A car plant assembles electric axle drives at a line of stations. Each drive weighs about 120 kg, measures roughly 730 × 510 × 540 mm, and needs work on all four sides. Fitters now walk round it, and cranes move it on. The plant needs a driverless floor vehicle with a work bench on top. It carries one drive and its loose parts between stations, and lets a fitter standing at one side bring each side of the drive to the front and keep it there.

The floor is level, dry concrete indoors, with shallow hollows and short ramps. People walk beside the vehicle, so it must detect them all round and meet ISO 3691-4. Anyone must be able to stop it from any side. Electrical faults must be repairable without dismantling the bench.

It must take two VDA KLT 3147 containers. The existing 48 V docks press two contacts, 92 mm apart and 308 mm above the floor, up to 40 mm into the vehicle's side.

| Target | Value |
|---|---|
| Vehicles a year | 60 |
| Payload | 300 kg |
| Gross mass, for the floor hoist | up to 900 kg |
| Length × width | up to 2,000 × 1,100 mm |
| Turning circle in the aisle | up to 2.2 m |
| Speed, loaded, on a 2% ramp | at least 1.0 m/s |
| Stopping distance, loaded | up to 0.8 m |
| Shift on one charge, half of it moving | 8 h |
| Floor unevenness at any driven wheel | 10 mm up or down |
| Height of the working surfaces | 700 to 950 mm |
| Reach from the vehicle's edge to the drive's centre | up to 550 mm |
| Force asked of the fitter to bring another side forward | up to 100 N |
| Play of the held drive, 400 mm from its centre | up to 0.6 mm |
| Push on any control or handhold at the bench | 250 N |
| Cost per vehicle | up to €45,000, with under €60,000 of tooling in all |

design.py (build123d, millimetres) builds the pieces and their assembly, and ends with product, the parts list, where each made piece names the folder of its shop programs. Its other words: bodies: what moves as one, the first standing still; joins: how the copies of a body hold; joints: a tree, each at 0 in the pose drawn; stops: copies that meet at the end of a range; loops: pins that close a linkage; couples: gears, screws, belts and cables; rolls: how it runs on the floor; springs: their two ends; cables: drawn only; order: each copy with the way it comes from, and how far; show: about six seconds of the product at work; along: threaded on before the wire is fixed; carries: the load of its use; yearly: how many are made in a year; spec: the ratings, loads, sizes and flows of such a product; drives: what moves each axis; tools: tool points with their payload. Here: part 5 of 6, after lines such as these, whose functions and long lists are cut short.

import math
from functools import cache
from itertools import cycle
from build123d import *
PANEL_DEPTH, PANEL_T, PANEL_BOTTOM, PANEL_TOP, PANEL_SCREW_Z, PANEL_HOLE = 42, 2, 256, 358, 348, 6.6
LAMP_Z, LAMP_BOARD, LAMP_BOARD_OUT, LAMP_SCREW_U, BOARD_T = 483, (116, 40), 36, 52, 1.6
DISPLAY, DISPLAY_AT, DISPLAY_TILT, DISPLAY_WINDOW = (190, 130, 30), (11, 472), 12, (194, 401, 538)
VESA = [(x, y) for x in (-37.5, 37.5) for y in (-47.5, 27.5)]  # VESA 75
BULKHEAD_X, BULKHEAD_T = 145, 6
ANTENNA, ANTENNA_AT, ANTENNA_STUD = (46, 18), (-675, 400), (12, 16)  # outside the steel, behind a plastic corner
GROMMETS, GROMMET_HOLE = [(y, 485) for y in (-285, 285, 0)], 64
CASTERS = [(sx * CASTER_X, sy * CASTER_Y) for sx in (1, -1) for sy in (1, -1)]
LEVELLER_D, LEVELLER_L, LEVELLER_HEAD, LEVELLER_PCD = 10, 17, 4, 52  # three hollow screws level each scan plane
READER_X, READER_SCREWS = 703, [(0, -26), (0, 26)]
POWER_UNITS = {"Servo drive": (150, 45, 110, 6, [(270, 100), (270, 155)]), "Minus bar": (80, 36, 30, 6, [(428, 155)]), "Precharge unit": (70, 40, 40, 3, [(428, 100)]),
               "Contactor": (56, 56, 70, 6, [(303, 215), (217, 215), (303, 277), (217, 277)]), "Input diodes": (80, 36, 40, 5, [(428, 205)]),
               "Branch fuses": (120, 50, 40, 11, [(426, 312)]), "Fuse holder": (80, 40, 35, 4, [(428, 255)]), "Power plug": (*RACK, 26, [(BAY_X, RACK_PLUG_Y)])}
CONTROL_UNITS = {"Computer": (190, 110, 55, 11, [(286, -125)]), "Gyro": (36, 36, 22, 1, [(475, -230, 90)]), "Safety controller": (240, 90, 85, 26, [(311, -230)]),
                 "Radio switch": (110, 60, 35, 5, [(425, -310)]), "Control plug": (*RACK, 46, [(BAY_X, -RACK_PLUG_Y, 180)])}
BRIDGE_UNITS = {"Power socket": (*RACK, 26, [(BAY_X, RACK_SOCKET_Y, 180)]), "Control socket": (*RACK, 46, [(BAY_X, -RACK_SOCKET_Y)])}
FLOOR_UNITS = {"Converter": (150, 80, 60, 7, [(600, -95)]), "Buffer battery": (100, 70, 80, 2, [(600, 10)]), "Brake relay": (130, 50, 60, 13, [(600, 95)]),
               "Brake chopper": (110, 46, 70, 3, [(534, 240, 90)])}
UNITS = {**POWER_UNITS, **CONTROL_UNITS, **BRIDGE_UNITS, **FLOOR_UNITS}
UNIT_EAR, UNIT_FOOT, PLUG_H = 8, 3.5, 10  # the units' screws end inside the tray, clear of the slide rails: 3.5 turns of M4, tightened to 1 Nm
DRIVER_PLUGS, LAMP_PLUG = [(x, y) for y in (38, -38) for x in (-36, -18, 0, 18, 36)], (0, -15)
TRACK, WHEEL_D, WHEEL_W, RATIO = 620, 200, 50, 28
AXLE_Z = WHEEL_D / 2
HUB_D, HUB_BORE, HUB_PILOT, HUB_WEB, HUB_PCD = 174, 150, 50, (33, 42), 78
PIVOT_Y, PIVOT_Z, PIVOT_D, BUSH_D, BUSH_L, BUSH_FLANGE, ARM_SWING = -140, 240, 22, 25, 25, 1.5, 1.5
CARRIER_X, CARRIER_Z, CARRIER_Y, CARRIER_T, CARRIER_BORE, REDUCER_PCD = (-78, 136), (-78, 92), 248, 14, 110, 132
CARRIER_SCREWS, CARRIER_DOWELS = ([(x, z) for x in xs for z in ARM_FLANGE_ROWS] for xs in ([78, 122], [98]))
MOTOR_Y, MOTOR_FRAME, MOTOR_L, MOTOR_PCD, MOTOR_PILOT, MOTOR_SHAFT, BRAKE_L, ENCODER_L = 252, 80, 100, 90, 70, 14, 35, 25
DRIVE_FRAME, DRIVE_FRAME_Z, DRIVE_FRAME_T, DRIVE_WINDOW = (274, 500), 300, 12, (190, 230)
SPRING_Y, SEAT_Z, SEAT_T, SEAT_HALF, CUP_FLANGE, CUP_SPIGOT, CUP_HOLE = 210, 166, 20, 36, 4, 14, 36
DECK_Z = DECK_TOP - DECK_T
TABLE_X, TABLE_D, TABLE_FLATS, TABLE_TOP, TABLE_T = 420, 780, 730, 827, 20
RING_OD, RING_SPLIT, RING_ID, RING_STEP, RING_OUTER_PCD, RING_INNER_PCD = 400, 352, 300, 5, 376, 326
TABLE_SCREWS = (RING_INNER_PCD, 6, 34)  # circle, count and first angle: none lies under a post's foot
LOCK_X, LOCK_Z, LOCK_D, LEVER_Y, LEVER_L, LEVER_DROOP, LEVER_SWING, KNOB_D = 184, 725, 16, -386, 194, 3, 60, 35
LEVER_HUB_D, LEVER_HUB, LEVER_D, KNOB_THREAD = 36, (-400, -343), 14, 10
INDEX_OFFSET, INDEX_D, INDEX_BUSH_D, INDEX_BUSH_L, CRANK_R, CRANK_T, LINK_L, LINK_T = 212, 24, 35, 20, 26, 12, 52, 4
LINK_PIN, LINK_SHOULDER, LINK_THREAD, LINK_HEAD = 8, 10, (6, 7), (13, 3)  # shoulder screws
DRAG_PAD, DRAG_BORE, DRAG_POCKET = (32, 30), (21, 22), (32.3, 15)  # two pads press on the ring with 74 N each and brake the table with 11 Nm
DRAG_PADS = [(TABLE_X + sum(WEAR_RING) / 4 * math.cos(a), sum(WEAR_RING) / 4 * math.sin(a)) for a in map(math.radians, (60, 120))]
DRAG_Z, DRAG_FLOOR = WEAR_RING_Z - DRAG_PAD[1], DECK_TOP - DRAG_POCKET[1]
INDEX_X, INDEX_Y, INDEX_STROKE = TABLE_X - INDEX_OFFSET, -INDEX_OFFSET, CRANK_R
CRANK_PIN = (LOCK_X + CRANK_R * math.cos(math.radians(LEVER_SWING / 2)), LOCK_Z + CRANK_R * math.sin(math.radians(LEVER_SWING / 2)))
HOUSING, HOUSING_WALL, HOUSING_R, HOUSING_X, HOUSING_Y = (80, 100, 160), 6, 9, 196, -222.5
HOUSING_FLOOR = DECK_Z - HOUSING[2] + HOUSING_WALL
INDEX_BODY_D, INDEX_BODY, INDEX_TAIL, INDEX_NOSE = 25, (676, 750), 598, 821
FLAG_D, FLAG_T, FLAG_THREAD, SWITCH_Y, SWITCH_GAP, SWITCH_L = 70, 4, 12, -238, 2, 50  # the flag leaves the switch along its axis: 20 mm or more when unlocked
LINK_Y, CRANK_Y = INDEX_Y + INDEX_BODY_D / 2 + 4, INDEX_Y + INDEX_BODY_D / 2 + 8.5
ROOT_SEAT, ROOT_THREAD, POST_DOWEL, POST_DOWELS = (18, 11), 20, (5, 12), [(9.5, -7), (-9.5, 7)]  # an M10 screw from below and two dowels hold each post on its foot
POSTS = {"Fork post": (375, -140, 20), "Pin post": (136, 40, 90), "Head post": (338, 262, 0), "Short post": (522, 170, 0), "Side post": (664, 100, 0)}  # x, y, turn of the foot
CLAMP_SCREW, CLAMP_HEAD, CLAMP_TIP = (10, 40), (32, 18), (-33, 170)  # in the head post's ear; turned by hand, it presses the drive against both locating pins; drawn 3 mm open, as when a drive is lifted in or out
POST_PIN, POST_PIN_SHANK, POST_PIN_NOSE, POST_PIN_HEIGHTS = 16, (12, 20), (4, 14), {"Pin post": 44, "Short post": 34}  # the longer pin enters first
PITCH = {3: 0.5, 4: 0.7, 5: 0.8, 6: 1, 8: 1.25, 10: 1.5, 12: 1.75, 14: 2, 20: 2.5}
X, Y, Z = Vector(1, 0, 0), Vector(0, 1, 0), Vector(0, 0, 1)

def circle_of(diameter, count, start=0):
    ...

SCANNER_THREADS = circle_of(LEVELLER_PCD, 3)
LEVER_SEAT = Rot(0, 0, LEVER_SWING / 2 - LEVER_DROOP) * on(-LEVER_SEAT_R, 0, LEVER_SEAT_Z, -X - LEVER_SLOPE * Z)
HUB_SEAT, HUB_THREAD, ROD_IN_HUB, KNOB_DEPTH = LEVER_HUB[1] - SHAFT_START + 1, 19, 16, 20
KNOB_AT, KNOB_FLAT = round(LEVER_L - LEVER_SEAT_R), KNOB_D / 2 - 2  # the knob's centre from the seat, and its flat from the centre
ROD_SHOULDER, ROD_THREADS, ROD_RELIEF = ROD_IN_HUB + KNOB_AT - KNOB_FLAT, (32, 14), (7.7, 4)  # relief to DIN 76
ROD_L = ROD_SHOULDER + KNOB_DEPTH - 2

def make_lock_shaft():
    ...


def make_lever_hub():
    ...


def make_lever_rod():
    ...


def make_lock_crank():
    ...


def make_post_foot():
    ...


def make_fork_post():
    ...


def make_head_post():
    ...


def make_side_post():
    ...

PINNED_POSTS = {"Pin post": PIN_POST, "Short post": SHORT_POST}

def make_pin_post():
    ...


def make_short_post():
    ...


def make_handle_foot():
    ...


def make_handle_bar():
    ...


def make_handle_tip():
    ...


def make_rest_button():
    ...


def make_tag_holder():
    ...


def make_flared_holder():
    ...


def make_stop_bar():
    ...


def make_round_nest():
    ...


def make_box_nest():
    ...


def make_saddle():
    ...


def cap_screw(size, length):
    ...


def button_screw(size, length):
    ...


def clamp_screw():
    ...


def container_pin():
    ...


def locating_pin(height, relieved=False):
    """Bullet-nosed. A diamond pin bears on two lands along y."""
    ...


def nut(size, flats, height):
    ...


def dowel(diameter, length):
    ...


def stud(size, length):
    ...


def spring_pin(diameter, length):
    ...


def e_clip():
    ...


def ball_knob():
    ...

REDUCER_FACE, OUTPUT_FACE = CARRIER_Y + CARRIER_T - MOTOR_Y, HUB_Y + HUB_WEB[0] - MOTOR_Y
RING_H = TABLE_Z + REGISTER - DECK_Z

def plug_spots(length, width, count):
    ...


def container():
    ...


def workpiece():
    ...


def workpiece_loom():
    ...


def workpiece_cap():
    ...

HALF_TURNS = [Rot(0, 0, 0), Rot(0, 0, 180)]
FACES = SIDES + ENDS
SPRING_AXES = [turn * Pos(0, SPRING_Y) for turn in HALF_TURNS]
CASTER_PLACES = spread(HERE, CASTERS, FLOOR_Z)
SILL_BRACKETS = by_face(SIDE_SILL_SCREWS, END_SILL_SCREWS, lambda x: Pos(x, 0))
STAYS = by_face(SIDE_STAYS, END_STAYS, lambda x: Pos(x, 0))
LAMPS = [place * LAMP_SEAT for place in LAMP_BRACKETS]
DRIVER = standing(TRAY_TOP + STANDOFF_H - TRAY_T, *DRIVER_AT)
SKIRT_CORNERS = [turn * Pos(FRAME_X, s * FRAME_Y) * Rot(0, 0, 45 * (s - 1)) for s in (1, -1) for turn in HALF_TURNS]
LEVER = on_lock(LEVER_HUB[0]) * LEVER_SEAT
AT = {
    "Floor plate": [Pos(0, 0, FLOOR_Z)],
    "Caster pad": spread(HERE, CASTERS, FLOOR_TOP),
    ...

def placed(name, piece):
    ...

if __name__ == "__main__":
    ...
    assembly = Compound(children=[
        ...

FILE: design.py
        *placed("Lock crank", make_lock_crank()),  # Lock crank
        *placed("Crank stop", spring_pin(10, 100)),  # Crank stop
        *placed("Lock shaft", make_lock_shaft()),  # Lock shaft
        *placed("Shaft clip", e_clip()),  # Shaft clip
        *placed("Crank cross pin", spring_pin(5, 28)),  # Crank cross pin
        *placed("Hub cross pin", spring_pin(5, 32)),  # Hub cross pin
        *placed("Lever hub", make_lever_hub()),  # Lever hub
        *placed("Lever rod", make_lever_rod()),  # Lever rod
        *placed("Lever nut", nut(LEVER_D, 21, 12.8)),  # Lever nut
        *placed("Lever knob", ball_knob()),  # Lever knob
        *placed("Post foot", make_post_foot()),  # Post foot
        *placed("Post dowel", dowel(*POST_DOWEL)),  # Post dowel
        *placed("Post root screw", cap_screw(10, 25)),  # Post root screw
        *placed("Fork post", make_fork_post()),  # Fork post
        *placed("Head post", make_head_post()),  # Head post
        *placed("Clamp screw", clamp_screw()),  # Clamp screw
        *placed("Side post", make_side_post()),  # Side post
        *placed("Pin post", make_pin_post()),  # Pin post
        *placed("Locating pin", locating_pin(POST_PIN_HEIGHTS["Pin post"])),  # Locating pin
        *placed("Diamond pin", locating_pin(POST_PIN_HEIGHTS["Short post"], relieved=True)),  # Diamond pin
        *placed("Short post", make_short_post()),  # Short post
        *placed("Foot screw", cap_screw(8, 35)),  # Foot screw
        *placed("Foot dowel", dowel(8, 24)),  # Foot dowel
        *placed("Handle foot", make_handle_foot()),  # Handle foot
        *placed("Handle bar", make_handle_bar()),  # Handle bar
        *placed("Handle screw", cap_screw(10, 40)),  # Handle screw
        *placed("Handle stud", stud(10, 30)),  # Handle stud
        *placed("Handle tip", make_handle_tip()),  # Handle tip
        *placed("Tag holder", make_tag_holder()),  # Tag holder
        *placed("Tag screw", button_screw(5, 12)),  # Tag screw
        *placed("Round nest", make_round_nest()),  # Round nest
        *placed("Box nest", make_box_nest()),  # Box nest
        *placed("Saddle", make_saddle()),  # Saddle
        *placed("Nest screw", cap_screw(8, 40)),  # Nest screw
        *placed("Flared holder", make_flared_holder()),  # Flared holder
        *placed("Holder screw", cap_screw(6, 20)),  # Holder screw
        *placed("Rest button", make_rest_button()),  # Rest button
        *placed("Rest screw", cap_screw(6, 35)),  # Rest screw
        *placed("Stop bar", make_stop_bar()),  # Stop bar
        *placed("Stop bar screw", cap_screw(6, 35)),  # Stop bar screw
        *placed("Container pin", container_pin()),  # Container pin
        *placed("Yellow container", container()),  # Yellow container
        *placed("Blue container", container()),  # Blue container
        *placed("Workpiece", workpiece()),  # Workpiece
        *placed("Workpiece loom", workpiece_loom()),  # Workpiece loom
        *placed("Workpiece cap", workpiece_cap()),  # Workpiece cap
    ])


# ================================================================ product
S235, FREE_CUTTING, STAINLESS = "mild steel S235", "free-cutting steel 11SMnPb30", "stainless steel 304"
AL_6061, AL_6063, AL_5052 = "aluminium 6061-T6", "aluminium 6063-T6", "aluminium 5052-H32"

BLACK, GREY, DARK, WHITE, LENS = "#141414 paint", "#6e7378 paint", "#3a3436 paint", "#eceae0 plastic", "#bcb28c plastic"
ZINC, BLACKENED = "zinc steel", "blackened steel"
MOTOR = "brushless servo motor 48 V 400 W, 1.27 Nm at 3000 rpm, with 2 Nm spring brake and safety encoder"
REDUCER = "planetary wheel reducer 28:1 with taper roller bearings and lip seals, 800 kg radial"
CASTER = "twin-wheel swivel caster 2 x 125 x 30, crowned treads, ball bearings, 400 kg"
SLEWING_RING = "four-point ball slewing ring 400 x 300 x 44 with lip seals"
STOP = "emergency stop button 22 mm with yellow collar, four break contacts and two plugs, 24 V 3 A"
WHEEL = "flange drive wheel 200 x 50, 800 kg, polyurethane cast on an aluminium hub"
SCREEN = "touch display 7 inch, 24 V 8 W"
ENABLING_GRIP = "hand-held three-position enabling switch, two channels, 24 V 1 A, with 2 m spiral lead and wall holder"
CHARGE_CONNECTOR = "two-pole shrouded connector 80 V 80 A, wall socket and plug"
STRIP_CONNECTOR = "four-pole connector M12, 24 V 4 A, wall socket and plug"
WORKPIECE = "electric axle drive"


def made(folder, material, finish, **more):
    return {"folder": folder, "material": material, "finish": finish, **more}


def unit(name, finish, material, grams, **more):
    return {"bought": name, "finish": finish, "material": material, "grams": grams, **more}


def thread(size, start, end, pitch=None, male=False, at=(0, 0)):
    return {"male": male, "d": size, "pitch": pitch or PITCH[size], "from": [*at, start], "to": [*at, end]}


def tapped(size, spots, start, end):
    return [thread(size, start, end, at=spot) for spot in spots]


PIECES = {
    "Floor plate": made("floor_plate", S235, BLACK),
    "Caster pad": made("caster_pad", S235, BLACK),
    "Bumper backing": made("bumper_backing", S235, BLACK),
    "Bulkhead": made("bulkhead", S235, BLACK),
    "Drive ledge": made("drive_ledge", S235, BLACK),
    "Side wall": made("side_wall", S235, BLACK),
    "Slide rail": made("slide_rail", S235, BLACK),
    "End wall": made("end_wall", S235, BLACK),
    "Top plate": made("top_plate", S235, BLACK),
    "Grommet": unit("cable grommet 64 x 58, EPDM", "black rubber", "rubber EPDM", 12),
    "Arm beam": made("arm_beam", S235, GREY),
    "Pivot tube": made("pivot_tube", S235, GREY),
    "Arm flange": made("arm_flange", S235, GREY),
    "Drive carrier": made("drive_carrier", S235, ZINC),
    "Carrier dowel": {"bought": "ISO2338 8x20"},
    "Carrier screw": {"bought": "ISO4762 M10x30"},
    "Spring seat": made("spring_seat", S235, ZINC),
    "Pivot bush": unit("flanged plain bush 22 x 25 x 26.5, bronze with PTFE lining", "bronze", "phosphor bronze", 28),
    "Pivot pin": made("pivot_pin", "hardened shaft steel", "steel"),
    "Pivot block": made("pivot_block", S235, ZINC),
    "Pin set screw": {"bought": "ISO4026 M8x12"},
    "Block dowel": {"bought": "ISO2338 8x20"},
    "Block screw": {"bought": "ISO4762 M10x30"},
    "Drive frame": made("drive_frame", S235, ZINC),
    "Drive frame dowel": {"bought": "ISO2338 10x24"},
    "Drive frame screw": {"bought": "ISO4762 M10x25"},
    "Spring post": made("spring_post", FREE_CUTTING, ZINC),
    "Post screw": {"bought": "ISO4762 M10x35"},
    "Buffer": unit("hollow rubber buffer 40 x 20 x 20", "black rubber", "rubber NR", 22),
    "Arm spring": made("arm_spring", "spring steel", BLACKENED),
    "Spring cup": made("spring_cup", FREE_CUTTING, ZINC),
    "Droop nut": made("droop_nut", S235, ZINC),
    "Droop rod": {"bought": "ROD M12x90"},
    "Droop lock nut": {"bought": "ISO4032 M12"},
    "Reducer housing": unit(REDUCER, "steel", "steel", 3200, threads=tapped(10, circle_of(REDUCER_PCD, 4, 45), REDUCER_FACE, 29) + tapped(5, circle_of(MOTOR_PCD, 4, 45), 0, 14)),
    "Reducer output": unit(REDUCER, "steel", "steel", 1700, threads=tapped(6, circle_of(HUB_PCD, 8), OUTPUT_FACE, OUTPUT_FACE - 14)),
    "Sun pinion": unit(REDUCER, "steel", "steel", 90),
    "Motor stator": unit(MOTOR, BLACK, "aluminium", 1600),
    "Motor rotor": unit(MOTOR, "steel", "steel", 800),
    "Motor brake": unit(MOTOR, ZINC, "steel", 700),
    "Motor encoder": unit(MOTOR, "#151515 plastic", "PA6", 150),
    "Reducer screw": {"bought": "ISO4762 M10x30"},
    "Motor screw": {"bought": "ISO4762 M5x20"},
    "Wheel hub": unit(WHEEL, "aluminium", "aluminium", 1200),
    "Tyre": unit(WHEEL, "#26221e plastic", "TPU", 450),
    "Wheel screw": {"bought": "ISO4762 M6x20"},
    "Caster plate": unit(CASTER, ZINC, "steel", 950),
    "Caster fork": unit(CASTER, ZINC, "steel", 1200),
    "Caster wheel": unit(CASTER, "#26221e plastic", "TPU", 550),
    "Caster screw": {"bought": "ISO4762 M10x25"},
    "Floor reader": unit("floor code camera with green light, 24 V 6 W", "#151515 plastic", "aluminium", 200, threads=tapped(5, READER_SCREWS, 0, -12)),
    "Reader screw": {"bought": "ISO4762 M5x16"},
    "Side plinth": made("side_plinth", S235, BLACK),
    "End plinth": made("end_plinth", S235, BLACK),
    "Plinth screw": {"bought": "ISO4762 M6x8"},
    "Plinth lap screw": {"bought": "ISO7380 M5x8", "finish": ZINC},
    "Plinth nut": {"bought": "CLINCH M5"},
    "Plinth brace": made("plinth_brace", "galvanised steel DX51D", ZINC),
    "Brace screw": {"bought": "ISO7380 M5x8", "finish": ZINC},
    "Bumper": made("bumper", "HDPE", "#121212 plastic"),
    "Bumper sleeve": unit("flanged compression sleeve 9 x 6.4 x 4, flange 20", ZINC, "steel", 4),
    "Bumper screw": {"bought": "ISO4762 M6x12"},
    "Battery": unit("LiFePO4 battery 51.2 V 60 Ah, slide-in case with shrouded sockets, protection board (BMS), thermistors and 100 A fuse", "#3c4650 paint", "steel", 45000),
    "Battery stop screw": {"bought": "ISO4762 M6x8"},
    "Battery screw": {"bought": "ISO4762 M6x10"},
    "Isolator": unit("two-pole DC isolator switch 80 V 100 A, lockable, with a third pole of 6 A and an early-break contact", "#c0281e plastic", "PA6", 400),
    "Isolator screw": {"bought": "ISO4762 M5x50"},
    "Release switch": unit("key switch in a case, 24 V 10 A", "#f0be0a plastic", "PA6", 120),
    "Release switch screw": {"bought": "ISO4762 M5x50"},
    "Grip holder": unit(ENABLING_GRIP, "#151515 plastic", "PA6", 70),
    "Release grip": unit(ENABLING_GRIP, "#f0be0a plastic", "PA6", 180),
    "Grip holder screw": {"bought": "ISO4762 M5x25"},
    "Charge socket": unit(CHARGE_CONNECTOR, "#6e7378 plastic", "PC", 220),
    "Charge plug": unit(CHARGE_CONNECTOR, "#6e7378 plastic", "PC", 90),
    "Antenna": unit("dual-band puck antenna 2.4 and 5 GHz, M12 stud", "#151515 plastic", "ABS", 60, threads=[thread(12, 0, -ANTENNA_STUD[1], 1, male=True)]),
    "Antenna nut": unit("lock nut M12 x 1", "chrome", "brass", 4, threads=[thread(12, 0, 4, 1)]),
    "Strip socket": unit(STRIP_CONNECTOR, "chrome", "brass", 20, threads=[thread(12, 0, -ANTENNA_STUD[1], 1, male=True)]),
    "Strip plug": unit(STRIP_CONNECTOR, "#151515 plastic", "PA6", 12),
    "Strip socket nut": unit("lock nut M12 x 1", "chrome", "brass", 4, threads=[thread(12, 0, 4, 1)]),
    "Power tray": made("power_tray", "galvanised steel DX51D", ZINC),
    "Control tray": made("control_tray", "galvanised steel DX51D", ZINC),
    "Tray screw": {"bought": "ISO4762 M6x10"},
    "Socket bridge": made("socket_bridge", "galvanised steel DX51D", ZINC),
    "Bridge screw": {"bought": "ISO4762 M6x10"},
    "Socket screw": {"bought": "ISO4762 M4x6"},
    "Power socket": unit("modular blind-mate connector, socket half, 80 V, 4 x 100 A, 12 x 40 A and 80 signal contacts", "#6e7378 plastic", "PA6", 550),
    "Control socket": unit("modular blind-mate connector, socket half, 24 V 5 A, 240 signal and 2 coaxial contacts", "#6e7378 plastic", "PA6", 500),
    "Power plug": unit("modular blind-mate connector, plug half with guide pins, 80 V, 4 x 100 A, 12 x 40 A and 80 signal contacts", "#6e7378 plastic", "PA6", 600),
    "Control plug": unit("modular blind-mate connector, plug half with guide pins, 24 V 5 A, 240 signal and 2 coaxial contacts", "#6e7378 plastic", "PA6", 550),
    "Servo drive": unit("servo drive 48 V (to 72 V) 15 A, 40 A peak, with safe torque off and brake output", "#28466e paint", "aluminium", 700),
    "Converter": unit("DC/DC converter 48 V to 24 V 10 A with remote on/off and fused outputs", "aluminium", "aluminium", 900),
    "Contactor": unit("DC contactor 80 V 100 A with two mirror contacts, coil 24 V", "#151515 plastic", "PA6", 400),
    "Fuse holder": unit("fuse holder with 80 A fuse", "#151515 plastic", "PA6", 150),
    "Branch fuses": unit("fuse block 80 V with four inputs and seven fuses: 2 x 30 A, 2 x 10 A, 6 A time-lag, 2 x 2 A", "#151515 plastic", "PA6", 300),
    "Minus bar": unit("bus bar 100 A, six terminals, with cover", "#151515 plastic", "PA6", 200),
    "Precharge unit": unit("precharge relay with resistor 47 ohm 50 W, coil 24 V", "#151515 plastic", "PA6", 150),
    "Input diodes": unit("diode module with two fused 48 V inputs, both poles decoupled, 10 A", "#151515 plastic", "PA6", 120),
    "Brake chopper": unit("brake chopper, on at 60 V, with 3.3 ohm resistor and thermal switch 100 C", "aluminium", "aluminium", 500),
    "Buffer battery": unit("buffer module with lead battery and charger, 24 V 1.3 Ah, fused", "#50555a paint", "ABS", 1400),
    "Brake relay": unit("two-channel safety relay module, PL d, with cross-fault detection and force-guided changeover contacts 6 A, 24 V", "#f0c814 plastic", "PA6", 350),
    "Computer": unit("fanless navigation computer 24 V 35 W", "#50555a paint", "aluminium", 1400),
    "Safety controller": unit("safety controller 24 V 10 W, PL d, with relay outputs", "#f0c814 plastic", "PA6", 900),
    "Radio switch": unit("Ethernet switch with dual-band radio, 24 V 6 W", "#2d6e64 paint", "aluminium", 350),
    "Gyro": unit("yaw rate sensor 24 V 1 W", "#d26e14 paint", "aluminium", 60),
    "Power unit screw": {"bought": "ISO4762 M4x6"},
    "Control unit screw": {"bought": "ISO4762 M4x6"},
    "Floor unit screw": {"bought": "ISO4762 M4x8"},
    "Standoff": {"bought": "STANDOFF M3x10"},
    "Driver board": made("driver_board", "FR4", "green plastic"),
    "Driver screw": {"bought": "ISO4762 M3x6"},
    "Scanner bracket": made("scanner_bracket", S235, BLACK),
    "Scanner": unit("safety laser scanner 270 degrees, 24 V 8 W", "#151515 plastic", "aluminium", 1200, threads=tapped(5, SCANNER_THREADS, 0, -10)),
    "Levelling screw": unit("hollow levelling screw M10 x 1 x 17, bore 5.5", ZINC, "steel", 11, threads=[thread(LEVELLER_D, 0, -LEVELLER_L, 1, male=True)]),
    "Levelling nut": {"bought": "ISO4035 M10x1"},
    "Scanner screw": {"bought": "ISO4762 M5x30"},
    "Scanner bracket screw": {"bought": "ISO4762 M5x10"},
    "Sill bracket": made("sill_bracket", S235, BLACK),
    "Sill bracket screw": {"bought": "ISO4762 M5x10"},
    "Corner stay": made("corner_stay", S235, BLACK),
    "Stay screw": {"bought": "ISO4762 M5x8"},
    "Side sill": made("side_sill", AL_6063, BLACK),
    "End sill": made("end_sill", AL_6063, BLACK),
    "Sill screw": {"bought": "ISO7380 M5x10"},
    "Stop panel": made("stop_panel", AL_5052, DARK),
    "Hatch": made("hatch", AL_5052, DARK),
    "Control panel": made("control_panel", AL_5052, DARK),
    "Charging panel": made("charging_panel", AL_5052, DARK),
    "End panel": made("end_panel", AL_5052, DARK),
    "Panel screw": {"bought": "ISO7380 M5x12", "finish": BLACKENED},
    "Panel collar": unit("cup washer 20 x 5.5", BLACKENED, "steel", 5),
    "Hatch knob": unit("captive knurled screw M5 x 10, head 28", "#151515 plastic", "steel", 12, threads=[thread(5, -6.2, -10, male=True)]),
    "Panel nut": {"bought": "CLINCH M5"},
    "Stop collar": unit(STOP, "#f0be0a plastic", "PA6", 25, threads=[thread(22, 0, -16, 1.5, male=True)]),
    "Stop button": unit(STOP, "#b4231e plastic", "PA6", 20),
    "Stop contact block": unit(STOP, "#151515 plastic", "PA6", 40, threads=[thread(22, -PANEL_T, -17, 1.5)]),
    "Control plate": made("control_plate", AL_5052, "aluminium"),
    "Control plate nut": {"bought": "CLINCH M4"},
    "Control plate screw": {"bought": "ISO7380 M4x8", "finish": ZINC},
    "Start button": unit("push button 22 mm with M12 plug, 24 V 3 A", "stainless steel", "stainless steel", 40, threads=[thread(22, 0, -14, 1.5, male=True)]),
    "Key switch": unit("key switch 22 mm with M12 plug, 24 V 3 A", "chrome", "zinc", 60, threads=[thread(22, 0, -14, 1.5, male=True)]),
    "Service socket": unit("capped service socket 22 mm with M12 plug, Ethernet and hand pendant", "#151515 plastic", "PA6", 25, threads=[thread(22, 0, -14, 1.5, male=True)]),
    "Ring nut": unit("ring nut M22 x 1.5", "brass", "brass", 6, threads=[thread(22, 0, 4, 1.5)]),
    "Camera": unit("docking camera M30, 24 V 3 W", "#151515 plastic", "aluminium", 90, threads=[thread(30, 0, -30, 1.5, male=True)]),
    "Camera nut": unit("lock nut M30 x 1.5", "brass", "brass", 16, threads=[thread(30, 0, 5, 1.5)]),
    "Sounder": unit("warning sounder 24 V 1 W, self-adhesive", "#151515 plastic", "ABS", 30),
    "Plus contact frame": made("contact_frame", "PA12", "#d8281e paint"),
    "Minus contact frame": made("contact_frame", "PA12", "#1478d2 paint"),
    "Contact plate": made("contact_plate", "copper", "copper"),
    "Contact insert": {"bought": "INSERT M4x6"},
    "Contact screw": {"bought": "ISO10642 M4x12", "finish": ZINC},
    "Contact stud": {"bought": "ISO10642 M6x50"},
    "Contact tube": unit("copper spacer 9.6 x 6.4 x 36", "copper", "copper", 13),
    "Cable lug": unit("angled cable lug 16 mm2, M6", "copper", "copper", 10),
    "Contact nut": {"bought": "ISO4032 M6"},
    "Frame screw": {"bought": "ISO4762 M4x8"},
    "Side cover": made("side_cover", AL_6063, "#d4d4d2 paint"),
    "Front cover": made("front_cover", AL_6063, "#d4d4d2 paint"),
    "Rear cover": made("rear_cover", AL_6063, "#d4d4d2 paint"),
    "Light strip": made("light_strip", "PC", LENS),
    "LED strip": unit("RGB LED strip 24 V 7 W, self-adhesive", "white plastic", "PET", 25),
    "Cover screw": {"bought": "ISO7380 M6x12"},
    "Display": unit(SCREEN, "#151515 plastic", "aluminium", 750, threads=tapped(4, VESA, -DISPLAY[2], 8 - DISPLAY[2])),
    "Display glass": unit(SCREEN, "#3c4b8c plastic", "glass", 40),
    "Display bracket": made("display_bracket", S235, ZINC),
    "Display screw": {"bought": "ISO4762 M4x10"},
    "Display bracket screw": {"bought": "ISO7380 M5x16"},
    "Display bracket nut": {"bought": "CLINCH M5"},
    "Corner cover": made("corner_cover", "ABS", WHITE),
    "Corner band": made("corner_band", "ABS", "#141414 plastic"),
    "Lamp lens": made("lamp_lens", "PC", LENS),
    "Mirrored corner cover": made("mirrored_corner_cover", "ABS", WHITE),
    "Mirrored corner band": made("mirrored_corner_band", "ABS", "#141414 plastic"),
    "Mirrored lamp lens": made("mirrored_lamp_lens", "PC", LENS),
    "Lamp bracket": made("lamp_bracket", "galvanised steel DX51D", ZINC),
    "Lamp bracket nut": {"bought": "CLINCH M5"},
    "Lamp bracket screw": {"bought": "ISO7380 M5x16"},
    "Lamp standoff": {"bought": "STANDOFF M3x10"},
    "Lamp board": made("lamp_board", "FR4", "green plastic"),
    "Lamp screw": {"bought": "ISO4762 M3x6"},
    "Corner sleeve": unit("flanged compression sleeve 9 x 6.4 x 3.5, flange 14", ZINC, "steel", 3),
    "Corner screw": {"bought": "ISO7380 M6x12"},
    "Near rail": made("near_rail", AL_6063, "aluminium"),
    "Far rail": made("far_rail", AL_6063, "aluminium"),
    "Cross rail": made("cross_rail", AL_6063, "aluminium"),
    "Connector screw": {"bought": "ISO7380 M8x20"},
    "Rail cap": unit("end cap for profile 40 x 120", "#151515 plastic", "PA6", 22),
    "Deck nut": unit("slot nut 8 M8 with spring ball", ZINC, "steel", 10, threads=[thread(8, -2.5, -10.8)]),
    "Deck screw": {"bought": "ISO10642 M8x30"},
    "Riser": made("riser", S235, ZINC),
    "Riser nut": unit("slot nut 8 M8 with spring ball", ZINC, "steel", 10, threads=[thread(8, -2.5, -10.8)]),
    "Riser screw": {"bought": "ISO4762 M8x16"},
    "Module bolt": {"bought": "ISO4762 M12x25"},
    "Module nut": unit("hexagon weld nut DIN 929 M12", BLACK, "mild steel", 16, threads=[thread(12, -1.25, 10)]),
    "Module dowel": {"bought": "ISO2338 10x20"},
    "Side skirt": made("side_skirt", STAINLESS, "stainless steel"),
    "End skirt": made("end_skirt", STAINLESS, "stainless steel"),
    "Skirt corner": made("skirt_corner", STAINLESS, "stainless steel"),
    "Skirt nut": unit("slot nut 8 M6 with spring ball", ZINC, "steel", 10, threads=[thread(6, -2.5, -10.8)]),
    "Skirt screw": {"bought": "ISO7380 M6x12", "finish": ZINC},
    "Skirt lap nut": unit("hardened self-clinching nut M4 for stainless sheet to 88 HRB", "stainless steel", "stainless steel 420", 0.6, threads=[thread(4, 2, -0.9)]),
    "Skirt lap screw": {"bought": "ISO7380 M4x6", "finish": ZINC},
    "Deck plate": made("deck_plate", AL_6061, "aluminium"),
    "Ring seat": made("ring_seat", S235, ZINC),
    "Seat screw": {"bought": "ISO4762 M8x25"},
    "Outer ring": unit(SLEWING_RING, "steel", "steel", 7600, threads=tapped(8, circle_of(RING_OUTER_PCD, 8), 0, 18)),
    "Inner ring": unit(SLEWING_RING, "steel", "steel", 7700, threads=tapped(8, circle_of(*TABLE_SCREWS), RING_H, RING_H - 20)),
    "Ring screw": {"bought": "ISO4762 M8x25"},
    "Turntable": made("turntable", AL_6061, "aluminium"),
    "Table screw": {"bought": "ISO10642 M8x35"},
    "Centre screw": {"bought": "ISO4017 M20x20", "finish": ZINC},
    "Index bush": made("index_bush", "tool steel O1", "steel"),
    "Wear ring": made("wear_ring", "wear steel 450 HB", BLACKENED),
    "Wear ring screw": {"bought": "ISO10642 M4x12"},
    "Drag spring": made("drag_spring", "spring steel", BLACKENED),
    "Drag pad": made("drag_pad", "acetal (POM)", "#111111 plastic"),
    "Lock housing": made("lock_housing", S235, ZINC),
    "Housing screw": {"bought": "ISO10642 M6x25"},
    "Lock bush": unit("flanged plain bush 16 x 18 x 7, bronze", "bronze", "phosphor bronze", 5),
    "Lock switch": unit("two-channel inductive safety switch M12 with plug, PL d, 24 V, on to 4 mm, surely off from 6 mm", "chrome", "brass", 45, threads=[thread(12, 0, SWITCH_L, 1, male=True)]),
    "Switch nut": unit("lock nut M12 x 1", "chrome", "brass", 4, threads=[thread(12, 0, 4, 1)]),
    "Pin guide": made("pin_guide", "phosphor bronze", "bronze"),
    "Index pin": made("index_pin", "case-hardening steel 16MnCr5", "steel"),
    "Switch flag": made("switch_flag", S235, ZINC),
    "Flag screw": {"bought": "ISO4762 M6x14"},
    "Lock spring": made("lock_spring", "spring steel", BLACKENED),
    "Link screw": unit("low-head shoulder screw 8 x 10, M6, hardened", BLACKENED, "steel", 8, threads=[thread(LINK_THREAD[0], 0, -LINK_THREAD[1], male=True)]),
    "Lock link": made("lock_link", S235, ZINC),
    "Lock crank": made("lock_crank", S235, ZINC),
    "Crank stop": unit("slotted spring pin ISO 8752, 10 x 100", BLACKENED, "spring steel", 38),
    "Lock shaft": made("lock_shaft", "steel C45", "steel"),
    "Shaft clip": {"bought": "DIN6799 12"},
    "Crank cross pin": unit("slotted spring pin ISO 8752, 5 x 28", BLACKENED, "spring steel", 3),
    "Hub cross pin": unit("slotted spring pin ISO 8752, 5 x 32", BLACKENED, "spring steel", 3),
    "Lever hub": made("lever_hub", FREE_CUTTING, BLACKENED, threads=[{"male": False, "d": LEVER_D, "pitch": PITCH[LEVER_D], "from": LEVER_SEAT.position, "to": (LEVER_SEAT * Pos(0, 0, -HUB_THREAD)).position}]),
    "Lever rod": made("lever_rod", "alloy steel 42CrMo4", BLACKENED, threads=[thread(LEVER_D, 0, ROD_THREADS[0], male=True), thread(KNOB_THREAD, ROD_L, ROD_L - ROD_THREADS[1], male=True)]),
    "Lever nut": {"bought": "ISO4032 M14", "finish": BLACKENED},
    "Lever knob": unit("ball knob 35 mm with M10 bush", "#151515 plastic", "bakelite", 30, threads=[thread(KNOB_THREAD, -KNOB_FLAT, KNOB_DEPTH - KNOB_FLAT)]),
    "Post foot": made("post_foot", S235, BLACKENED),
    "Post dowel": {"bought": "ISO2338 5x12"},
    "Post root screw": {"bought": "ISO4762 M10x25"},
    "Fork post": made("fork_post", S235, BLACKENED),
    "Head post": made("head_post", S235, BLACKENED),
    "Clamp screw": unit("knurled clamp screw M10 x 40 with brass tip, head 32", BLACKENED, "steel", 130, threads=[thread(CLAMP_SCREW[0], 0, 5.5 - CLAMP_SCREW[1], male=True)]),
    "Side post": made("side_post", S235, BLACKENED),
    "Pin post": made("pin_post", S235, BLACKENED),
    "Locating pin": unit("locating pin 16 x 44 with bullet nose, shank 12 r6 x 20, hardened and ground", "steel", "tool steel", 75),
    "Diamond pin": unit("diamond locating pin 16 x 34 with bullet nose, shank 12 r6 x 20, hardened and ground", "steel", "tool steel", 50),
    "Short post": made("short_post", S235, BLACKENED),
    "Foot screw": {"bought": "ISO4762 M8x35"},
    "Foot dowel": {"bought": "ISO2338 8x24"},
    "Handle foot": made("handle_foot", S235, BLACKENED),
    "Handle bar": made("handle_bar", FREE_CUTTING, BLACKENED),
    "Handle screw": {"bought": "ISO4762 M10x40"},
    "Handle stud": {"bought": "ROD M10x30"},
    "Handle tip": made("handle_tip", FREE_CUTTING, BLACKENED),
    "Tag holder": made("tag_holder", STAINLESS, "stainless steel"),
    "Tag screw": {"bought": "ISO7380 M5x12", "finish": ZINC},
    "Round nest": made("round_nest", "acetal (POM)", "#111111 plastic"),
    "Box nest": made("box_nest", "acetal (POM)", "#111111 plastic"),
    "Saddle": made("saddle", "acetal (POM)", "#111111 plastic"),
    "Nest screw": {"bought": "ISO4762 M8x40"},
    "Flared holder": made("flared_holder", STAINLESS, "stainless steel"),
    "Holder screw": {"bought": "ISO4762 M6x20", "finish": ZINC},
    "Rest button": made("rest_button", AL_6061, "aluminium"),
    "Rest screw": {"bought": "ISO4762 M6x35"},
    "Stop bar": made("stop_bar", AL_6061, "aluminium"),
    "Stop bar screw": {"bought": "ISO4762 M6x35", "finish": ZINC},
    "Container pin": unit("conical locating pin 12 x 12, shank 8 r6 x 12", "stainless steel", "stainless steel", 11),
    "Yellow container": unit("container VDA KLT 3147, yellow", "#f5c814 plastic", "PP", 570),
    "Blue container": unit("container VDA KLT 3147, blue", "#0a37a0 plastic", "PP", 570),
    "Workpiece": unit(WORKPIECE, "aluminium", "aluminium", 120000, prop=True),
    "Workpiece loom": unit(WORKPIECE, "#151515 plastic", "PVC", 150, prop=True),
    "Workpiece cap": unit(WORKPIECE, "#151515 plastic", "PA6", 300, prop=True),
}


def every(*names):
    return [f"{name}-{k + 1}" for name in names for k in range(len(AT[name]))]


def share(index, count, *names):
    """The copies that belong to one of several like groups."""
    return [copy for name in names for size in [len(AT[name]) // count] for copy in every(name)[index * size:(index + 1) * size]]


def way(place, direction=Z):
    return [round(v, 4) for v in (place * Pos(direction)).position - place.position]


def put(copies, direction=Z, travel=60):
    return {"put": [copies] if isinstance(copies, str) else copies, "from": list(direction), "travel": travel}


def fit(copies, travel=40, sign=1):
    """Steps that bring copies in along their own axes, those that point the same way together."""
    ways = {}
    for copy in copies:
        name, number = copy.rsplit("-", 1)
        ways.setdefault(tuple(way(AT[name][int(number) - 1], sign * Z)), []).append(copy)
    return [put(group, direction, travel) for direction, group in ways.items()]


def group(name, steps, direction=Z, travel=400):
    return [{"group": name, "steps": steps}, put("@" + name, direction, travel)]


def lead_in(copy, *moves):
    return {"put": [copy], "path": [list(move) for move in moves]}


def led_group(name, steps, *moves):
    return [{"group": name, "steps": steps}, lead_in("@" + name, *moves)]


def first(copies):
    return {"put": [copies] if isinstance(copies, str) else copies}


OUTWARD = [Vector(way(face, -Y)) for face in FACES]
HANDS = ["left", "right"]
COVERS = every("Side cover", "Front cover", "Rear cover")
PANEL_NUTS = [every("Panel nut")[start:end] for start, end in ((0, 3), (3, 6), (6, 8), (8, 10))]
CORNER_NAMES = [[f"{name}-{k}" for name in names] for names in (("Corner cover", "Corner band", "Lamp lens"), ("Mirrored corner cover", "Mirrored corner band", "Mirrored lamp lens")) for k in (1, 2)]


def arm_steps(k):
    mine, out, side = lambda *names: share(k, 2, *names), OUTWARD[1 - k], Vector(way(HALF_TURNS[k], X))
    dowels, screws = mine("Carrier dowel"), mine("Carrier screw")
    weldment = [first(mine("Arm flange")), put(mine("Arm beam"), -out), put(mine("Pivot tube"), side, 250)]
    carrier = [first(mine("Spring seat")), *fit(dowels[len(CARRIER_DOWELS):]), put(mine("Drive carrier"), out), *fit(screws[len(CARRIER_SCREWS):])]
    # The pinion is pressed on at the bench, with the shaft's bare rear end on the anvil; brake and encoder follow.
    motor = [first(mine("Motor stator", "Motor rotor")), put(mine("Sun pinion"), out), put(mine("Motor brake"), -out, 80), put(mine("Motor encoder"), -out)]
    return [*group(f"{HANDS[k]} weldment", weldment), *fit(mine("Pivot bush") + dowels[:len(CARRIER_DOWELS)]), *group(f"{HANDS[k]} carrier", carrier, out, 100),
            *fit(screws[:len(CARRIER_SCREWS)]), put(mine("Spring post")), *fit(mine("Post screw", "Droop rod")), put(mine("Buffer"), Z, 130),
            put(mine("Reducer housing", "Reducer output"), out), *fit(mine("Reducer screw")),
            *group(f"{HANDS[k]} motor", motor, -out, 200), *fit(mine("Motor screw"), 170),
            put(mine("Wheel hub", "Tyre"), out), *fit(mine("Wheel screw")), put(mine("Arm spring"), Z, 220), put(mine("Spring cup"), Z, 100)]


def drive_steps():
    """The arms nest sideways in a jig. The droop nuts draw the frame down on the springs until the pins slide in."""
    blocks = [step for k in range(4) for step in group(f"pivot block {k + 1}", [first(f"Pivot block-{k + 1}"), put(share(k, 4, "Block dowel"))], -Z, 30)]
    return [{"group": "left arm", "steps": arm_steps(0)}, first("@left arm"), *group("right arm", arm_steps(1), -X, 300),
            *group("drive frame", [first("Drive frame-1"), *blocks, *fit(every("Block screw"))], Z, 160), put(every("Droop nut")),
            *fit(every("Pivot pin"), 280), *fit(every("Pin set screw"), 20), put(every("Droop lock nut"))]


def scanner_steps(k):
    mine = lambda *names: share(k, 4, *names)
    screws = [step for nut, screw in zip(mine("Levelling nut"), mine("Levelling screw")) for step in group(screw.lower(), [first(screw), put(nut, -Z, 20)], Z, 20)]
    return led_group(f"scanner {k + 1}", [first(mine("Scanner bracket")), *screws, put(mine("Scanner"), -Z), *fit(mine("Scanner screw"))], 5 * Z, 150 * OUTWARD[k])


def stop_steps(k):
    return [put([f"Stop collar-{k + 1}", f"Stop button-{k + 1}"], OUTWARD[k]), put(f"Stop contact block-{k + 1}", -OUTWARD[k])]


def contact_steps(k):
    mine, out = lambda *names: share(k, 2, *names), OUTWARD[1]
    steps = [first(["Minus contact frame-1", "Plus contact frame-1"][k]), *fit(mine("Contact insert")), put(mine("Contact plate"), out), *fit(mine("Contact screw", "Contact stud"), 60),
             *fit(mine("Contact tube"), 60)]
    return [*group(f"contact {k + 1}", steps, out, 60), *fit(mine("Frame screw")), put(mine("Cable lug"), -out), *fit(mine("Contact nut"))]


def corner_steps(k):
    mine, (cover, band, lens), out = lambda *names: share(k, 4, *names), CORNER_NAMES[k], Vector(way(LAMPS[k]))
    lamp = [first(mine("Lamp bracket")), *fit(mine("Lamp bracket nut")), put(mine("Lamp standoff"), -out), put(mine("Lamp board"), out), *fit(mine("Lamp screw"))]
    return [*group(f"lamp {k + 1}", lamp, out, 150), *fit(mine("Lamp bracket screw")), *group(f"corner {k + 1}", [first(cover), put(lens, -out, 300), put(band, -Z)], out, 400)]


def rail_steps():
    steps = []
    for k in range(3):
        screws = share(k, 3, "Connector screw")
        nuts = [["Deck nut-11", "Skirt nut-15", "Skirt nut-16"], [], ["Deck nut-12", "Skirt nut-13", "Skirt nut-14"]][k]
        steps += group(f"cross rail {k + 1}", [first(f"Cross rail-{k + 1}"), *([put(nuts, Y, 620)] if nuts else []), *fit(screws)], X, 1500)
    slid = lambda k: every("Deck nut")[5 * k:5 * k + 5] + every("Skirt nut")[6 * k:6 * k + 6] + share(k, 2, "Riser nut")
    return [first("Near rail-1"), *steps, put("Far rail-1", X, 1500), put(slid(0) + slid(1), X, 1500), *fit(every("Rail cap")), put(every("Riser"), -Z), *fit(every("Riser screw"))]


LOCK_STEPS = [first("Lock housing-1"), *fit(every("Lock bush")), put("Lock spring-1", X, 60), put("Index pin-1", Z, 200), put("Switch flag-1", -Z), *fit(every("Flag screw")),
              *group("crank", [first("Lock crank-1"), put("Lock link-1", -Y), put("Link screw-1", -Y)], -X, 90), put("Link screw-2", Y, 50),
              *led_group("lock switch", [first("Lock switch-1"), put("Switch nut-1", -Z, 30)], 15 * Z, 60 * X)]
DECK_STEPS = [first("Deck plate-1"), put(every("Pin guide", "Container pin")), put(every("Round nest", "Box nest", "Saddle", "Flared holder", "Rest button", "Stop bar")),
              *fit(every("Nest screw", "Holder screw", "Rest screw", "Stop bar screw")), put("Ring seat-1", -Z), *fit(every("Seat screw")),
              put(every("Outer ring", "Inner ring")), *fit(every("Ring screw")),
              *group("lock", LOCK_STEPS, -Z, 100), *fit(every("Housing screw")), *group("rail frame", rail_steps(), -Z, 300), *fit(every("Deck screw")),
              put("Lock shaft-1", -Y, 220), put("Shaft clip-1", way(AT["Shaft clip"][0], -Y), 25), *fit(every("Crank cross pin"), 40), *fit(every("Crank stop"), 110)]
TABLE_STEPS = [first("Turntable-1"), put(every("Index bush"), -Z), put("Wear ring-1", -Z), *fit(every("Wear ring screw")), put(every("Foot dowel")),
               put("Handle foot-1"), put("Handle bar-1"), *fit(every("Handle screw"), 60), put("Handle stud-1"), put("Handle tip-1")]
POST_STEPS = [step for k, name in enumerate(POSTS)
              for step in group(name.lower(), [first(f"Post foot-{k + 1}"), put(share(k, len(POSTS), "Post dowel")), put(f"{name}-1"), *fit([f"Post root screw-{k + 1}"])], Z, 60)]

ORDER = [
    {"group": "chassis", "steps": [first("Floor plate-1"), put(every("Bumper backing"), -Z), put(every("Caster pad")), put(every("Bulkhead")), put(every("Drive ledge"), Z, 300),
                                   put(every("Side wall"), Z, 380), put(every("Slide rail"), Z, 300), put(every("End wall"), Z, 380),
                                   *group("top", [first("Top plate-1"), *fit(every("Module nut"))], Z, 60)]}, first("@chassis"),
    *fit(every("Grommet"), sign=-1), put(every("Module dowel")), put(every("Drive frame dowel"), -Z, 200), put(every("Battery stop screw")),
    *group("drive module", drive_steps(), -Z, 400), *fit(every("Drive frame screw")),
    *[put(share(k, 4, "Caster plate", "Caster fork", "Caster wheel"), -Z) for k in range(4)], *fit(every("Caster screw"), 180),
    put("Floor reader-1", -Z), *fit(every("Reader screw")),
    *[step for k in (0, 1) for step in group(f"end plinth {k + 1}", [first(f"End plinth-{k + 1}"), *fit([f"Plinth nut-{n}" for n in ([2, 3], [1, 4])[k]]),
                                                                     put(share(k, 2, "Plinth brace"), -Z), *fit(share(k, 2, "Brace screw"))], -Z, 160)],
    put(every("Side plinth"), -Z, 160), *fit(every("Plinth screw", "Plinth lap screw")),
    put(every("Bumper"), -Z, 160), *fit(every("Bumper sleeve"), 50), *fit(every("Bumper screw"), 60),
    put(every(*FLOOR_UNITS)), *fit(every("Floor unit screw")), *fit(every("Antenna", "Strip socket", "Strip plug"), 120), *fit(every("Antenna nut", "Strip socket nut"), 40),
    *group("bridge", [first("Socket bridge-1"), put(every(*BRIDGE_UNITS)), *fit(every("Socket screw"))], Y, 500), *fit(every("Bridge screw")),
    *[step for k in range(4) for step in scanner_steps(k)],
    *fit(every("Scanner bracket screw")), *[put(copy, way(place, -Y), 150) for copy, place in zip(every("Sill bracket", "Corner stay"), SILL_BRACKETS + STAYS)],
    *fit(every("Sill bracket screw", "Stay screw")),
    *[put(copy, out, 100) for copy, out in zip(every("Side sill", "End sill"), OUTWARD)],
    *[lead_in(copy, 60 * Z, way(place, -100 * Y)) for copy, place in zip(every("Sill screw"), SILL_BRACKETS)],
    *fit(every("Isolator", "Release switch", "Grip holder", "Release grip", "Charge socket", "Charge plug"), 130), *fit(every("Isolator screw", "Release switch screw", "Grip holder screw"), 60),
    # The harness is laid now, through the open top.
    *group("deck", DECK_STEPS, Z, 100), *fit(every("Module bolt")),
    # The trays are wired on the bench. They and the battery go in from the sides, and come out that way, with the deck in place.
    put("Battery-1", Y, 750),
    *group("power tray", [first("Power tray-1"), put(every(*POWER_UNITS)), *fit(every("Power unit screw"))], Y, 500),
    *group("control tray", [first("Control tray-1"), put(every("Standoff"), -Z), put(every(*CONTROL_UNITS, "Driver board")), *fit(every("Control unit screw", "Driver screw"))], -Y, 500),
    *fit(every("Battery screw", "Tray screw")),
    *group("stop panel", [first("Stop panel-1"), *stop_steps(0)], Z, 20), put("Hatch-1", Z, 20),
    *group("control panel", [first("Control panel-1"), *fit(every("Control plate nut")), put("Control plate-1", -Y), *fit(every("Control plate screw", "Start button", "Key switch", "Service socket")),
                             *fit(every("Ring nut"))], Z, 20),
    *group("charging panel", [first("Charging panel-1"), *stop_steps(1), *contact_steps(0), *contact_steps(1)], Z, 20),
    *[step for k in (0, 1) for step in group(f"end panel {k + 1}", [first(f"End panel-{k + 1}"), *stop_steps(k + 2), *fit([f"Camera-{k + 1}"], 50), *fit([f"Camera nut-{k + 1}"], 50),
                                                                    *fit([f"Sounder-{k + 1}"], sign=-1)], Z, 20)],
    *[step for k in (0, 1) for step in led_group(f"side cover {k + 1}", [first(f"Side cover-{k + 1}"), *fit(PANEL_NUTS[k]), put(f"LED strip-{k + 1}", OUTWARD[k]),
                                                                         put(f"Light strip-{k + 1}", OUTWARD[k])], 25 * Z, 120 * OUTWARD[k])],
    *[step for k in (2, 3) for step in led_group(f"end cover {k - 1}", [first(COVERS[k]), *fit(PANEL_NUTS[k])], 25 * Z, 120 * OUTWARD[k])],
    *fit(every("Panel collar")), *fit(every("Cover screw", "Panel screw", "Hatch knob")),
    *group("display", [first(every("Display", "Display glass")), *group("display bracket", [first("Display bracket-1"), *fit(every("Display bracket nut"))], -X, 60),
                       *fit(every("Display screw"))], X, 130), *fit(every("Display bracket screw")),
    *[step for k in range(4) for step in corner_steps(k)], *fit(every("Corner sleeve")), *fit(every("Corner screw")),
    *[step for k in range(4) for step in group(f"skirt corner {k + 1}", [first(f"Skirt corner-{k + 1}"), *fit(share(k, 4, "Skirt lap nut"))], way(SKIRT_CORNERS[k], (X + Y).normalized()), 100)],
    *[put(copy, out, 110) for copy, out in zip(every("Side skirt", "End skirt"), OUTWARD)], *fit(every("Skirt screw", "Skirt lap screw")),
    *group("lever", [first("Lever hub-1"), *group("lever rod", [first("Lever rod-1"), *fit(every("Lever nut"), 40, -1)], way(LEVER), 40), *fit(every("Lever knob"))], -Y, 60), *fit(every("Hub cross pin"), 40),
    put(every("Drag spring")), put(every("Drag pad")), *group("table", TABLE_STEPS, Z, 60), *fit(every("Table screw", "Centre screw")),
    *POST_STEPS, put(every("Locating pin", "Diamond pin")), put("Tag holder-1"), *fit(every("Foot screw", "Tag screw", "Clamp screw")),
    put(every("Yellow container", "Blue container")), put(every("Workpiece", "Workpiece loom", "Workpiece cap"), Z, 400),
]

BODIES = {"chassis": ["Floor plate-1"]}
JOINTS, DRIVE_LIST, COUPLES, STOP_LIST, SPRINGS, JOINS = [], [], [], [], [], []


def hinge(name, carrier, at, axis, **more):
    JOINTS.append({"name": name, "type": "hinge", "on": carrier, "moves": name, "at": list(at), "axis": list(axis), **more})


def join(kind, copies, others):
    """Joins each copy to the other piece, or to its counterpart in a list."""
    JOINS.extend([copy, others if isinstance(others, str) else others[k * len(others) // len(copies)], kind] for k, copy in enumerate(copies))


# Screws in metal are set with medium thread locker, which is not listed; those turned by hand, such as the clamp screw, stay free of it
# MAG fillet welds; the plates stand in a jig. The four weld nuts are projection welded.
join("weld", every("Caster pad", "Bumper backing", "Bulkhead", "Side wall", "End wall"), "Floor plate-1")
join("weld", every("Bulkhead", "Side wall", "End wall", "Module nut"), "Top plate-1")
for wall in every("Side wall"):
    join("weld", every("Bulkhead", "End wall", "Drive ledge", "Slide rail"), wall)
join("weld", every("Drive ledge"), every("Bulkhead"))
for name in ("Pivot tube", "Arm flange"):
    join("weld", every(name), every("Arm beam"))
join("press", every("Carrier dowel"), [copy for k in (0, 1) for copy in share(k, 2, "Arm flange", "Spring seat")])
join("press", every("Post dowel"), every("Post foot"))
join("press", every("Pivot bush"), every("Pivot tube"))
join("press", every("Block dowel"), every("Pivot block"))
join("press", every("Drive frame dowel"), "Drive ledge-1")
join("press", every("Module dowel"), "Top plate-1")
join("press", every("Buffer"), every("Spring post"))
join("press", every("Sun pinion"), every("Motor rotor"))  # the reducer's input hub grips the flatted shaft
join("snap", every("Grommet"), every("Bulkhead"))
join("press", every("Plinth nut"), ["End plinth-2", "End plinth-1", "End plinth-1", "End plinth-2"])
join("press", every("Standoff"), "Control tray-1")
join("press", every("Control plate nut"), "Control panel-1")
join("press", every("Display bracket nut"), "Display bracket-1")
for nuts, cover in zip(PANEL_NUTS, COVERS):
    join("press", nuts, cover)
join("press", every("Contact insert"), ["Minus contact frame-1", "Plus contact frame-1"])  # knurled inserts, melted in
join("glue", every("Sounder"), every("End panel"))
join("glue", every("LED strip"), every("Side cover"))
join("glue", every("Light strip"), every("Side cover"))  # silicone, which lets the strip grow with the heat
for name in ("Lamp bracket nut", "Lamp standoff"):
    join("press", every(name), every("Lamp bracket"))
join("glue", [names[1] for names in CORNER_NAMES], [names[0] for names in CORNER_NAMES])  # two-part acrylic, in a jig
join("glue", [names[2] for names in CORNER_NAMES], [names[0] for names in CORNER_NAMES])
join("press", every("Rail cap"), every("Near rail", "Far rail") * 2)
join("press", every("Skirt lap nut"), every("Skirt corner"))
join("press", every("Container pin"), "Deck plate-1")
join("press", every("Foot dowel"), "Turntable-1")
join("glue", every("Pin guide"), "Deck plate-1")  # anaerobic retaining compound
join("glue", every("Index bush"), "Turntable-1")
join("press", every("Lock bush", "Crank stop"), "Lock housing-1")
join("press", every("Crank cross pin"), "Lock crank-1")
join("press", every("Hub cross pin"), "Lever hub-1")
join("press", every("Locating pin", "Diamond pin"), every(*PINNED_POSTS))
join("rests", every("Yellow container", "Blue container"), "Deck plate-1")
for post in every(*POSTS):
    join("rests", ["Workpiece-1"], post)

for k, (hand, turn) in enumerate(zip(HANDS, HALF_TURNS)):
    arm, wheel, rotor = (f"{hand} {name}" for name in ("arm", "wheel", "rotor"))
    BODIES[arm] = share(k, 2, "Arm beam", "Pivot tube", "Arm flange", "Drive carrier", "Carrier dowel", "Carrier screw", "Spring seat", "Pivot bush", "Spring post", "Post screw", "Buffer",
                        "Droop rod", "Droop nut", "Droop lock nut", "Reducer housing", "Reducer screw", "Motor stator", "Motor brake", "Motor encoder", "Motor screw")
    BODIES[wheel] = share(k, 2, "Reducer output", "Wheel hub", "Tyre", "Wheel screw")
    BODIES[rotor] = share(k, 2, "Motor rotor", "Sun pinion")
    # The arm goes below 0 only over a hollow in the floor.
    hinge(arm, "chassis", (turn * Pos(0, PIVOT_Y, PIVOT_Z)).position, way(turn, X), range=[-ARM_SWING, ARM_SWING])
    hinge(wheel, arm, (turn * Pos(0, TRACK / 2, AXLE_Z)).position, Y)
    hinge(rotor, arm, (turn * Pos(0, MOTOR_Y - MOTOR_L / 2, AXLE_Z)).position, Y)
    COUPLES.append({"follows": rotor, "drive": wheel, "ratio": RATIO, "between": share(k, 2, "Sun pinion", "Reducer output"), "unit": True})
    DRIVE_LIST.append({"joint": wheel, "by": share(k, 2, "Motor stator", "Motor rotor"), "rated": 33, "peak": 100, "speed": 642, "brake": True})
    STOP_LIST += [{"joint": arm, "at": ARM_SWING, "between": share(k, 2, "Buffer", "Spring cup")}, {"joint": arm, "at": -ARM_SWING, "between": [f"Droop nut-{k + 1}", "Drive frame-1"]}]
    SPRINGS.append({"copy": f"Arm spring-{k + 1}", "from": [arm, list(AT["Arm spring"][k].position)], "to": ["chassis", list((SPRING_AXES[k] * Pos(0, 0, DRIVE_FRAME_Z - CUP_FLANGE)).position)]})

CASTER_WHEELS = [[f"caster {k + 1} {side} wheel", copy] for k in range(len(CASTERS)) for side, copy in zip(HANDS[::-1], share(k, 4, "Caster wheel"))]
for k, place in enumerate(CASTER_PLACES):
    BODIES[f"caster {k + 1} swivel"] = [f"Caster fork-{k + 1}"]
    hinge(f"caster {k + 1} swivel", "chassis", place.position - 18 * Z, Z)
for k, ((wheel, copy), place) in enumerate(zip(CASTER_WHEELS, AT["Caster wheel"])):
    BODIES[wheel] = [copy]
    hinge(wheel, f"caster {k // 2 + 1} swivel", place.position, Y)

BODIES["turntable"] = every("Turntable", "Inner ring", "Table screw", "Centre screw", "Index bush", "Wear ring", "Wear ring screw", "Post foot", *POSTS, "Post dowel", "Post root screw",
                            "Locating pin", "Diamond pin", "Clamp screw", "Foot dowel", "Foot screw", "Handle foot", "Handle bar", "Handle screw", "Handle stud", "Handle tip", "Tag holder", "Tag screw",
                            "Workpiece", "Workpiece loom", "Workpiece cap")
BODIES["lock lever"] = every("Lock shaft", "Lock crank", "Crank cross pin", "Shaft clip", "Lever hub", "Hub cross pin", "Lever rod", "Lever nut", "Lever knob") + ["Link screw-1"]
BODIES["lock link"] = every("Lock link")
BODIES["index pin"] = ["Index pin-1", "Link screw-2", "Switch flag-1", "Flag screw-1"]
hinge("turntable", "chassis", (TABLE_X, 0, DECK_Z + RING_H / 2), Z, after={"lock lever": LEVER_SWING}, holds_by=["Drag pad-1", "Wear ring-1"])
hinge("lock lever", "chassis", (LOCK_X, HOUSING_Y, LOCK_Z), Y, range=[0, LEVER_SWING])
hinge("lock link", "lock lever", (CRANK_PIN[0], LINK_Y + LINK_T / 2, CRANK_PIN[1]), Y)
JOINTS.append({"name": "index pin", "type": "slide", "on": "chassis", "moves": "index pin", "at": [INDEX_X, INDEX_Y, DECK_Z], "axis": [0, 0, -1], "range": [0, INDEX_STROKE]})
STOP_LIST += [{"joint": "lock lever", "at": angle, "between": ["Lock crank-1", stop]} for angle, stop in zip((0, LEVER_SWING), every("Crank stop"))]
SPRINGS.append({"copy": "Lock spring-1", "from": ["chassis", [INDEX_X, INDEX_Y, HOUSING_FLOOR]], "to": ["index pin", [INDEX_X, INDEX_Y, INDEX_BODY[0]]]})
SPRINGS += [{"copy": copy, "from": ["chassis", [x, y, DRAG_FLOOR]], "to": ["chassis", [x, y, DRAG_Z + DRAG_BORE[1]]]} for copy, (x, y) in zip(every("Drag spring"), DRAG_PADS)]

# Supply rails
#   48 V: battery (51.2 V, 60 Ah, with its own 100 A fuse), first pole of the isolator behind the hatch, 80 A fuse; 16 mm2 leads; return by the minus bar.
#     Every thinner plus lead begins at a fuse of its own in the fuse block.
#   48 V switched: contactors 2 and 1 in series, then a 30 A fuse and 6 mm2 to each servo drive (9 A rated, 27 A at the motor's peak).
#     Contactor 2 closes without load; the precharge unit, with a 2 A fuse at each end, bridges contactor 1 for 0.5 s (1.2 A at most), and then that closes.
#     The brake chopper on the steel floor burns what the battery will not take, 500 J a stop at 18 A; it cuts in at 60 V, above the 58.4 V end of charge.
#     Stuck on, it draws 15.5 A and blows its 6 A time-lag fuse; at 100 C its thermal switch opens contactors 1 and 2.
#   48 V charging: contact plates, charge plug, second pole of the isolator and contactor 3 (plus) to the 80 A fuse, contactor 4 (minus) to the minus bar;
#     60 A in 16 mm2. Contactors 3 and 4 close only when the vehicle has docked, the isolator is on and contactors 1 and 2 report open.
#   48 V for the converter: the input diodes take it from the battery or from the plates, each behind the isolator (10 A fuses, 1.5 mm2), and pass nothing back.
#     So a dock starts the controls of a vehicle whose battery is flat, but a vehicle that is locked off stays dead at the dock.
#   24 V: converter, 10 A, 7 A drawn; fused outputs to computer, safety controller, radio switch, driver board and buffer battery.
#     The key switch works the converter's on/off input: with the key off, all is dead and the battery gives 5 mA.
#   24 V buffered, 1.3 Ah, for the brake release alone: third pole of the isolator, release key behind the hatch, brake relay. That has two force-guided relays
#     with their contacts in series. Each pulls through its own channel of the hand grip, its own break contact in all four stop buttons, and a mirror contact
#     of contactor 1 or 2. So the brakes open only while the drives are cut off and the grip is held; letting go, or any stop button, closes them.
#     One short or welded contact opens no brake and bars the next release. Released, the vehicle rolls at about 200 N.
# Each device has one sheathed cable with its supply, return and signal cores:
#   motor (4 x 2.5 mm2), brake (24 V 0.5 A, by the brake relay) and encoder of each side: that side's servo drive, plugs 2, 3 and 4;
#   drives (24 V, safe torque off, speed, CAN), four contactor coils and their mirror contacts, precharge unit, the chopper's thermal switch, the isolator's
#   early-break contact, the brake relay's report, four scanners, four stop buttons (two more break contacts each), start button and lock switch (two channels):
#   safety controller. A stop button opens contactors 1 and 2 and lets the brakes close, 1.7 m/s2 under full load; a welded contact bars the next start;
#   two cameras, floor reader, gyro, display, battery data and hand pendant socket: computer; service socket and two antennas (coaxial): radio switch;
#   four lamp boards, two LED strips and two sounders: driver board, which the computer commands by RS-485.
# No cable leaves a tray: each ends in a way of the tray's plug, and the harness goes on from the same way of the socket, above all that slides.
# Side covers and charging panel hang on short slack leads with a plug on the side wall; each button and socket in a panel has its plug on its back.
# The vehicle travels only while the lock switch sees the index pin up. The drives brake it at 1.2 m/s2 at most, and may use their peak torque for
# the second that the casters take to swing round. All units cool through their cases; there is no fan.
CABLES = []
RED, BLUE, ORANGE, YELLOW, GREEN, SHEATH = "#b4231e plastic", "#1e46aa plastic", "#e67814 plastic", "#e6c81e plastic", "#288c46 plastic", "black rubber"
BEND = 3.4  # radius, in diameters
LEVELS, TRAY_LEVELS, LANES = cycle(range(466, 502, 6)), cycle(range(425, 441, 5)), iter([(dy, dz) for dy in (-16, -8, 0, 8, 16) for dz in (12, 4, -4, -12)])
(SIGNAL_Y, TRUNK_Z), (POWER_Y, _), MOTOR_WAY = GROMMETS
TRUNK_X = BULKHEAD_X + 60


def spot(place, x=0, y=0, z=0):
    return (place * Pos(x, y, z)).position


def plug(name, index, copy=1):
    length, width, height, count, _ = UNITS[name]
    return [spot(AT[name][copy - 1], *plug_spots(length, width, count)[index], height + PLUG_H)]


def driver_plug(index):
    return [spot(DRIVER, *DRIVER_PLUGS[index], BOARD_T)]


def tail(place, depth, length, at=(0, 0)):
    """A cable leaves the back of a device."""
    return [spot(place, *at, -depth), spot(place, *at, -depth - length)]


def rounded(corners, diameter):
    """Points and directions along straight runs that are joined by bends."""
    ways = [(b - a).normalized() for a, b in zip(corners, corners[1:])]
    points = [(corners[0], ways[0])]
    for corner, before, after in zip(corners[1:], ways, ways[1:]):
        reach = BEND * diameter * math.tan(math.radians(before.get_angle(after)) / 2)
        points += [(corner - before * reach, before), (corner + after * reach, after)] if reach > 0.5 else []
    return [["chassis", [round(v, 2) for v in point], [round(v, 3) for v in heading]] for point, heading in points + [(corners[-1], ways[-1])]]
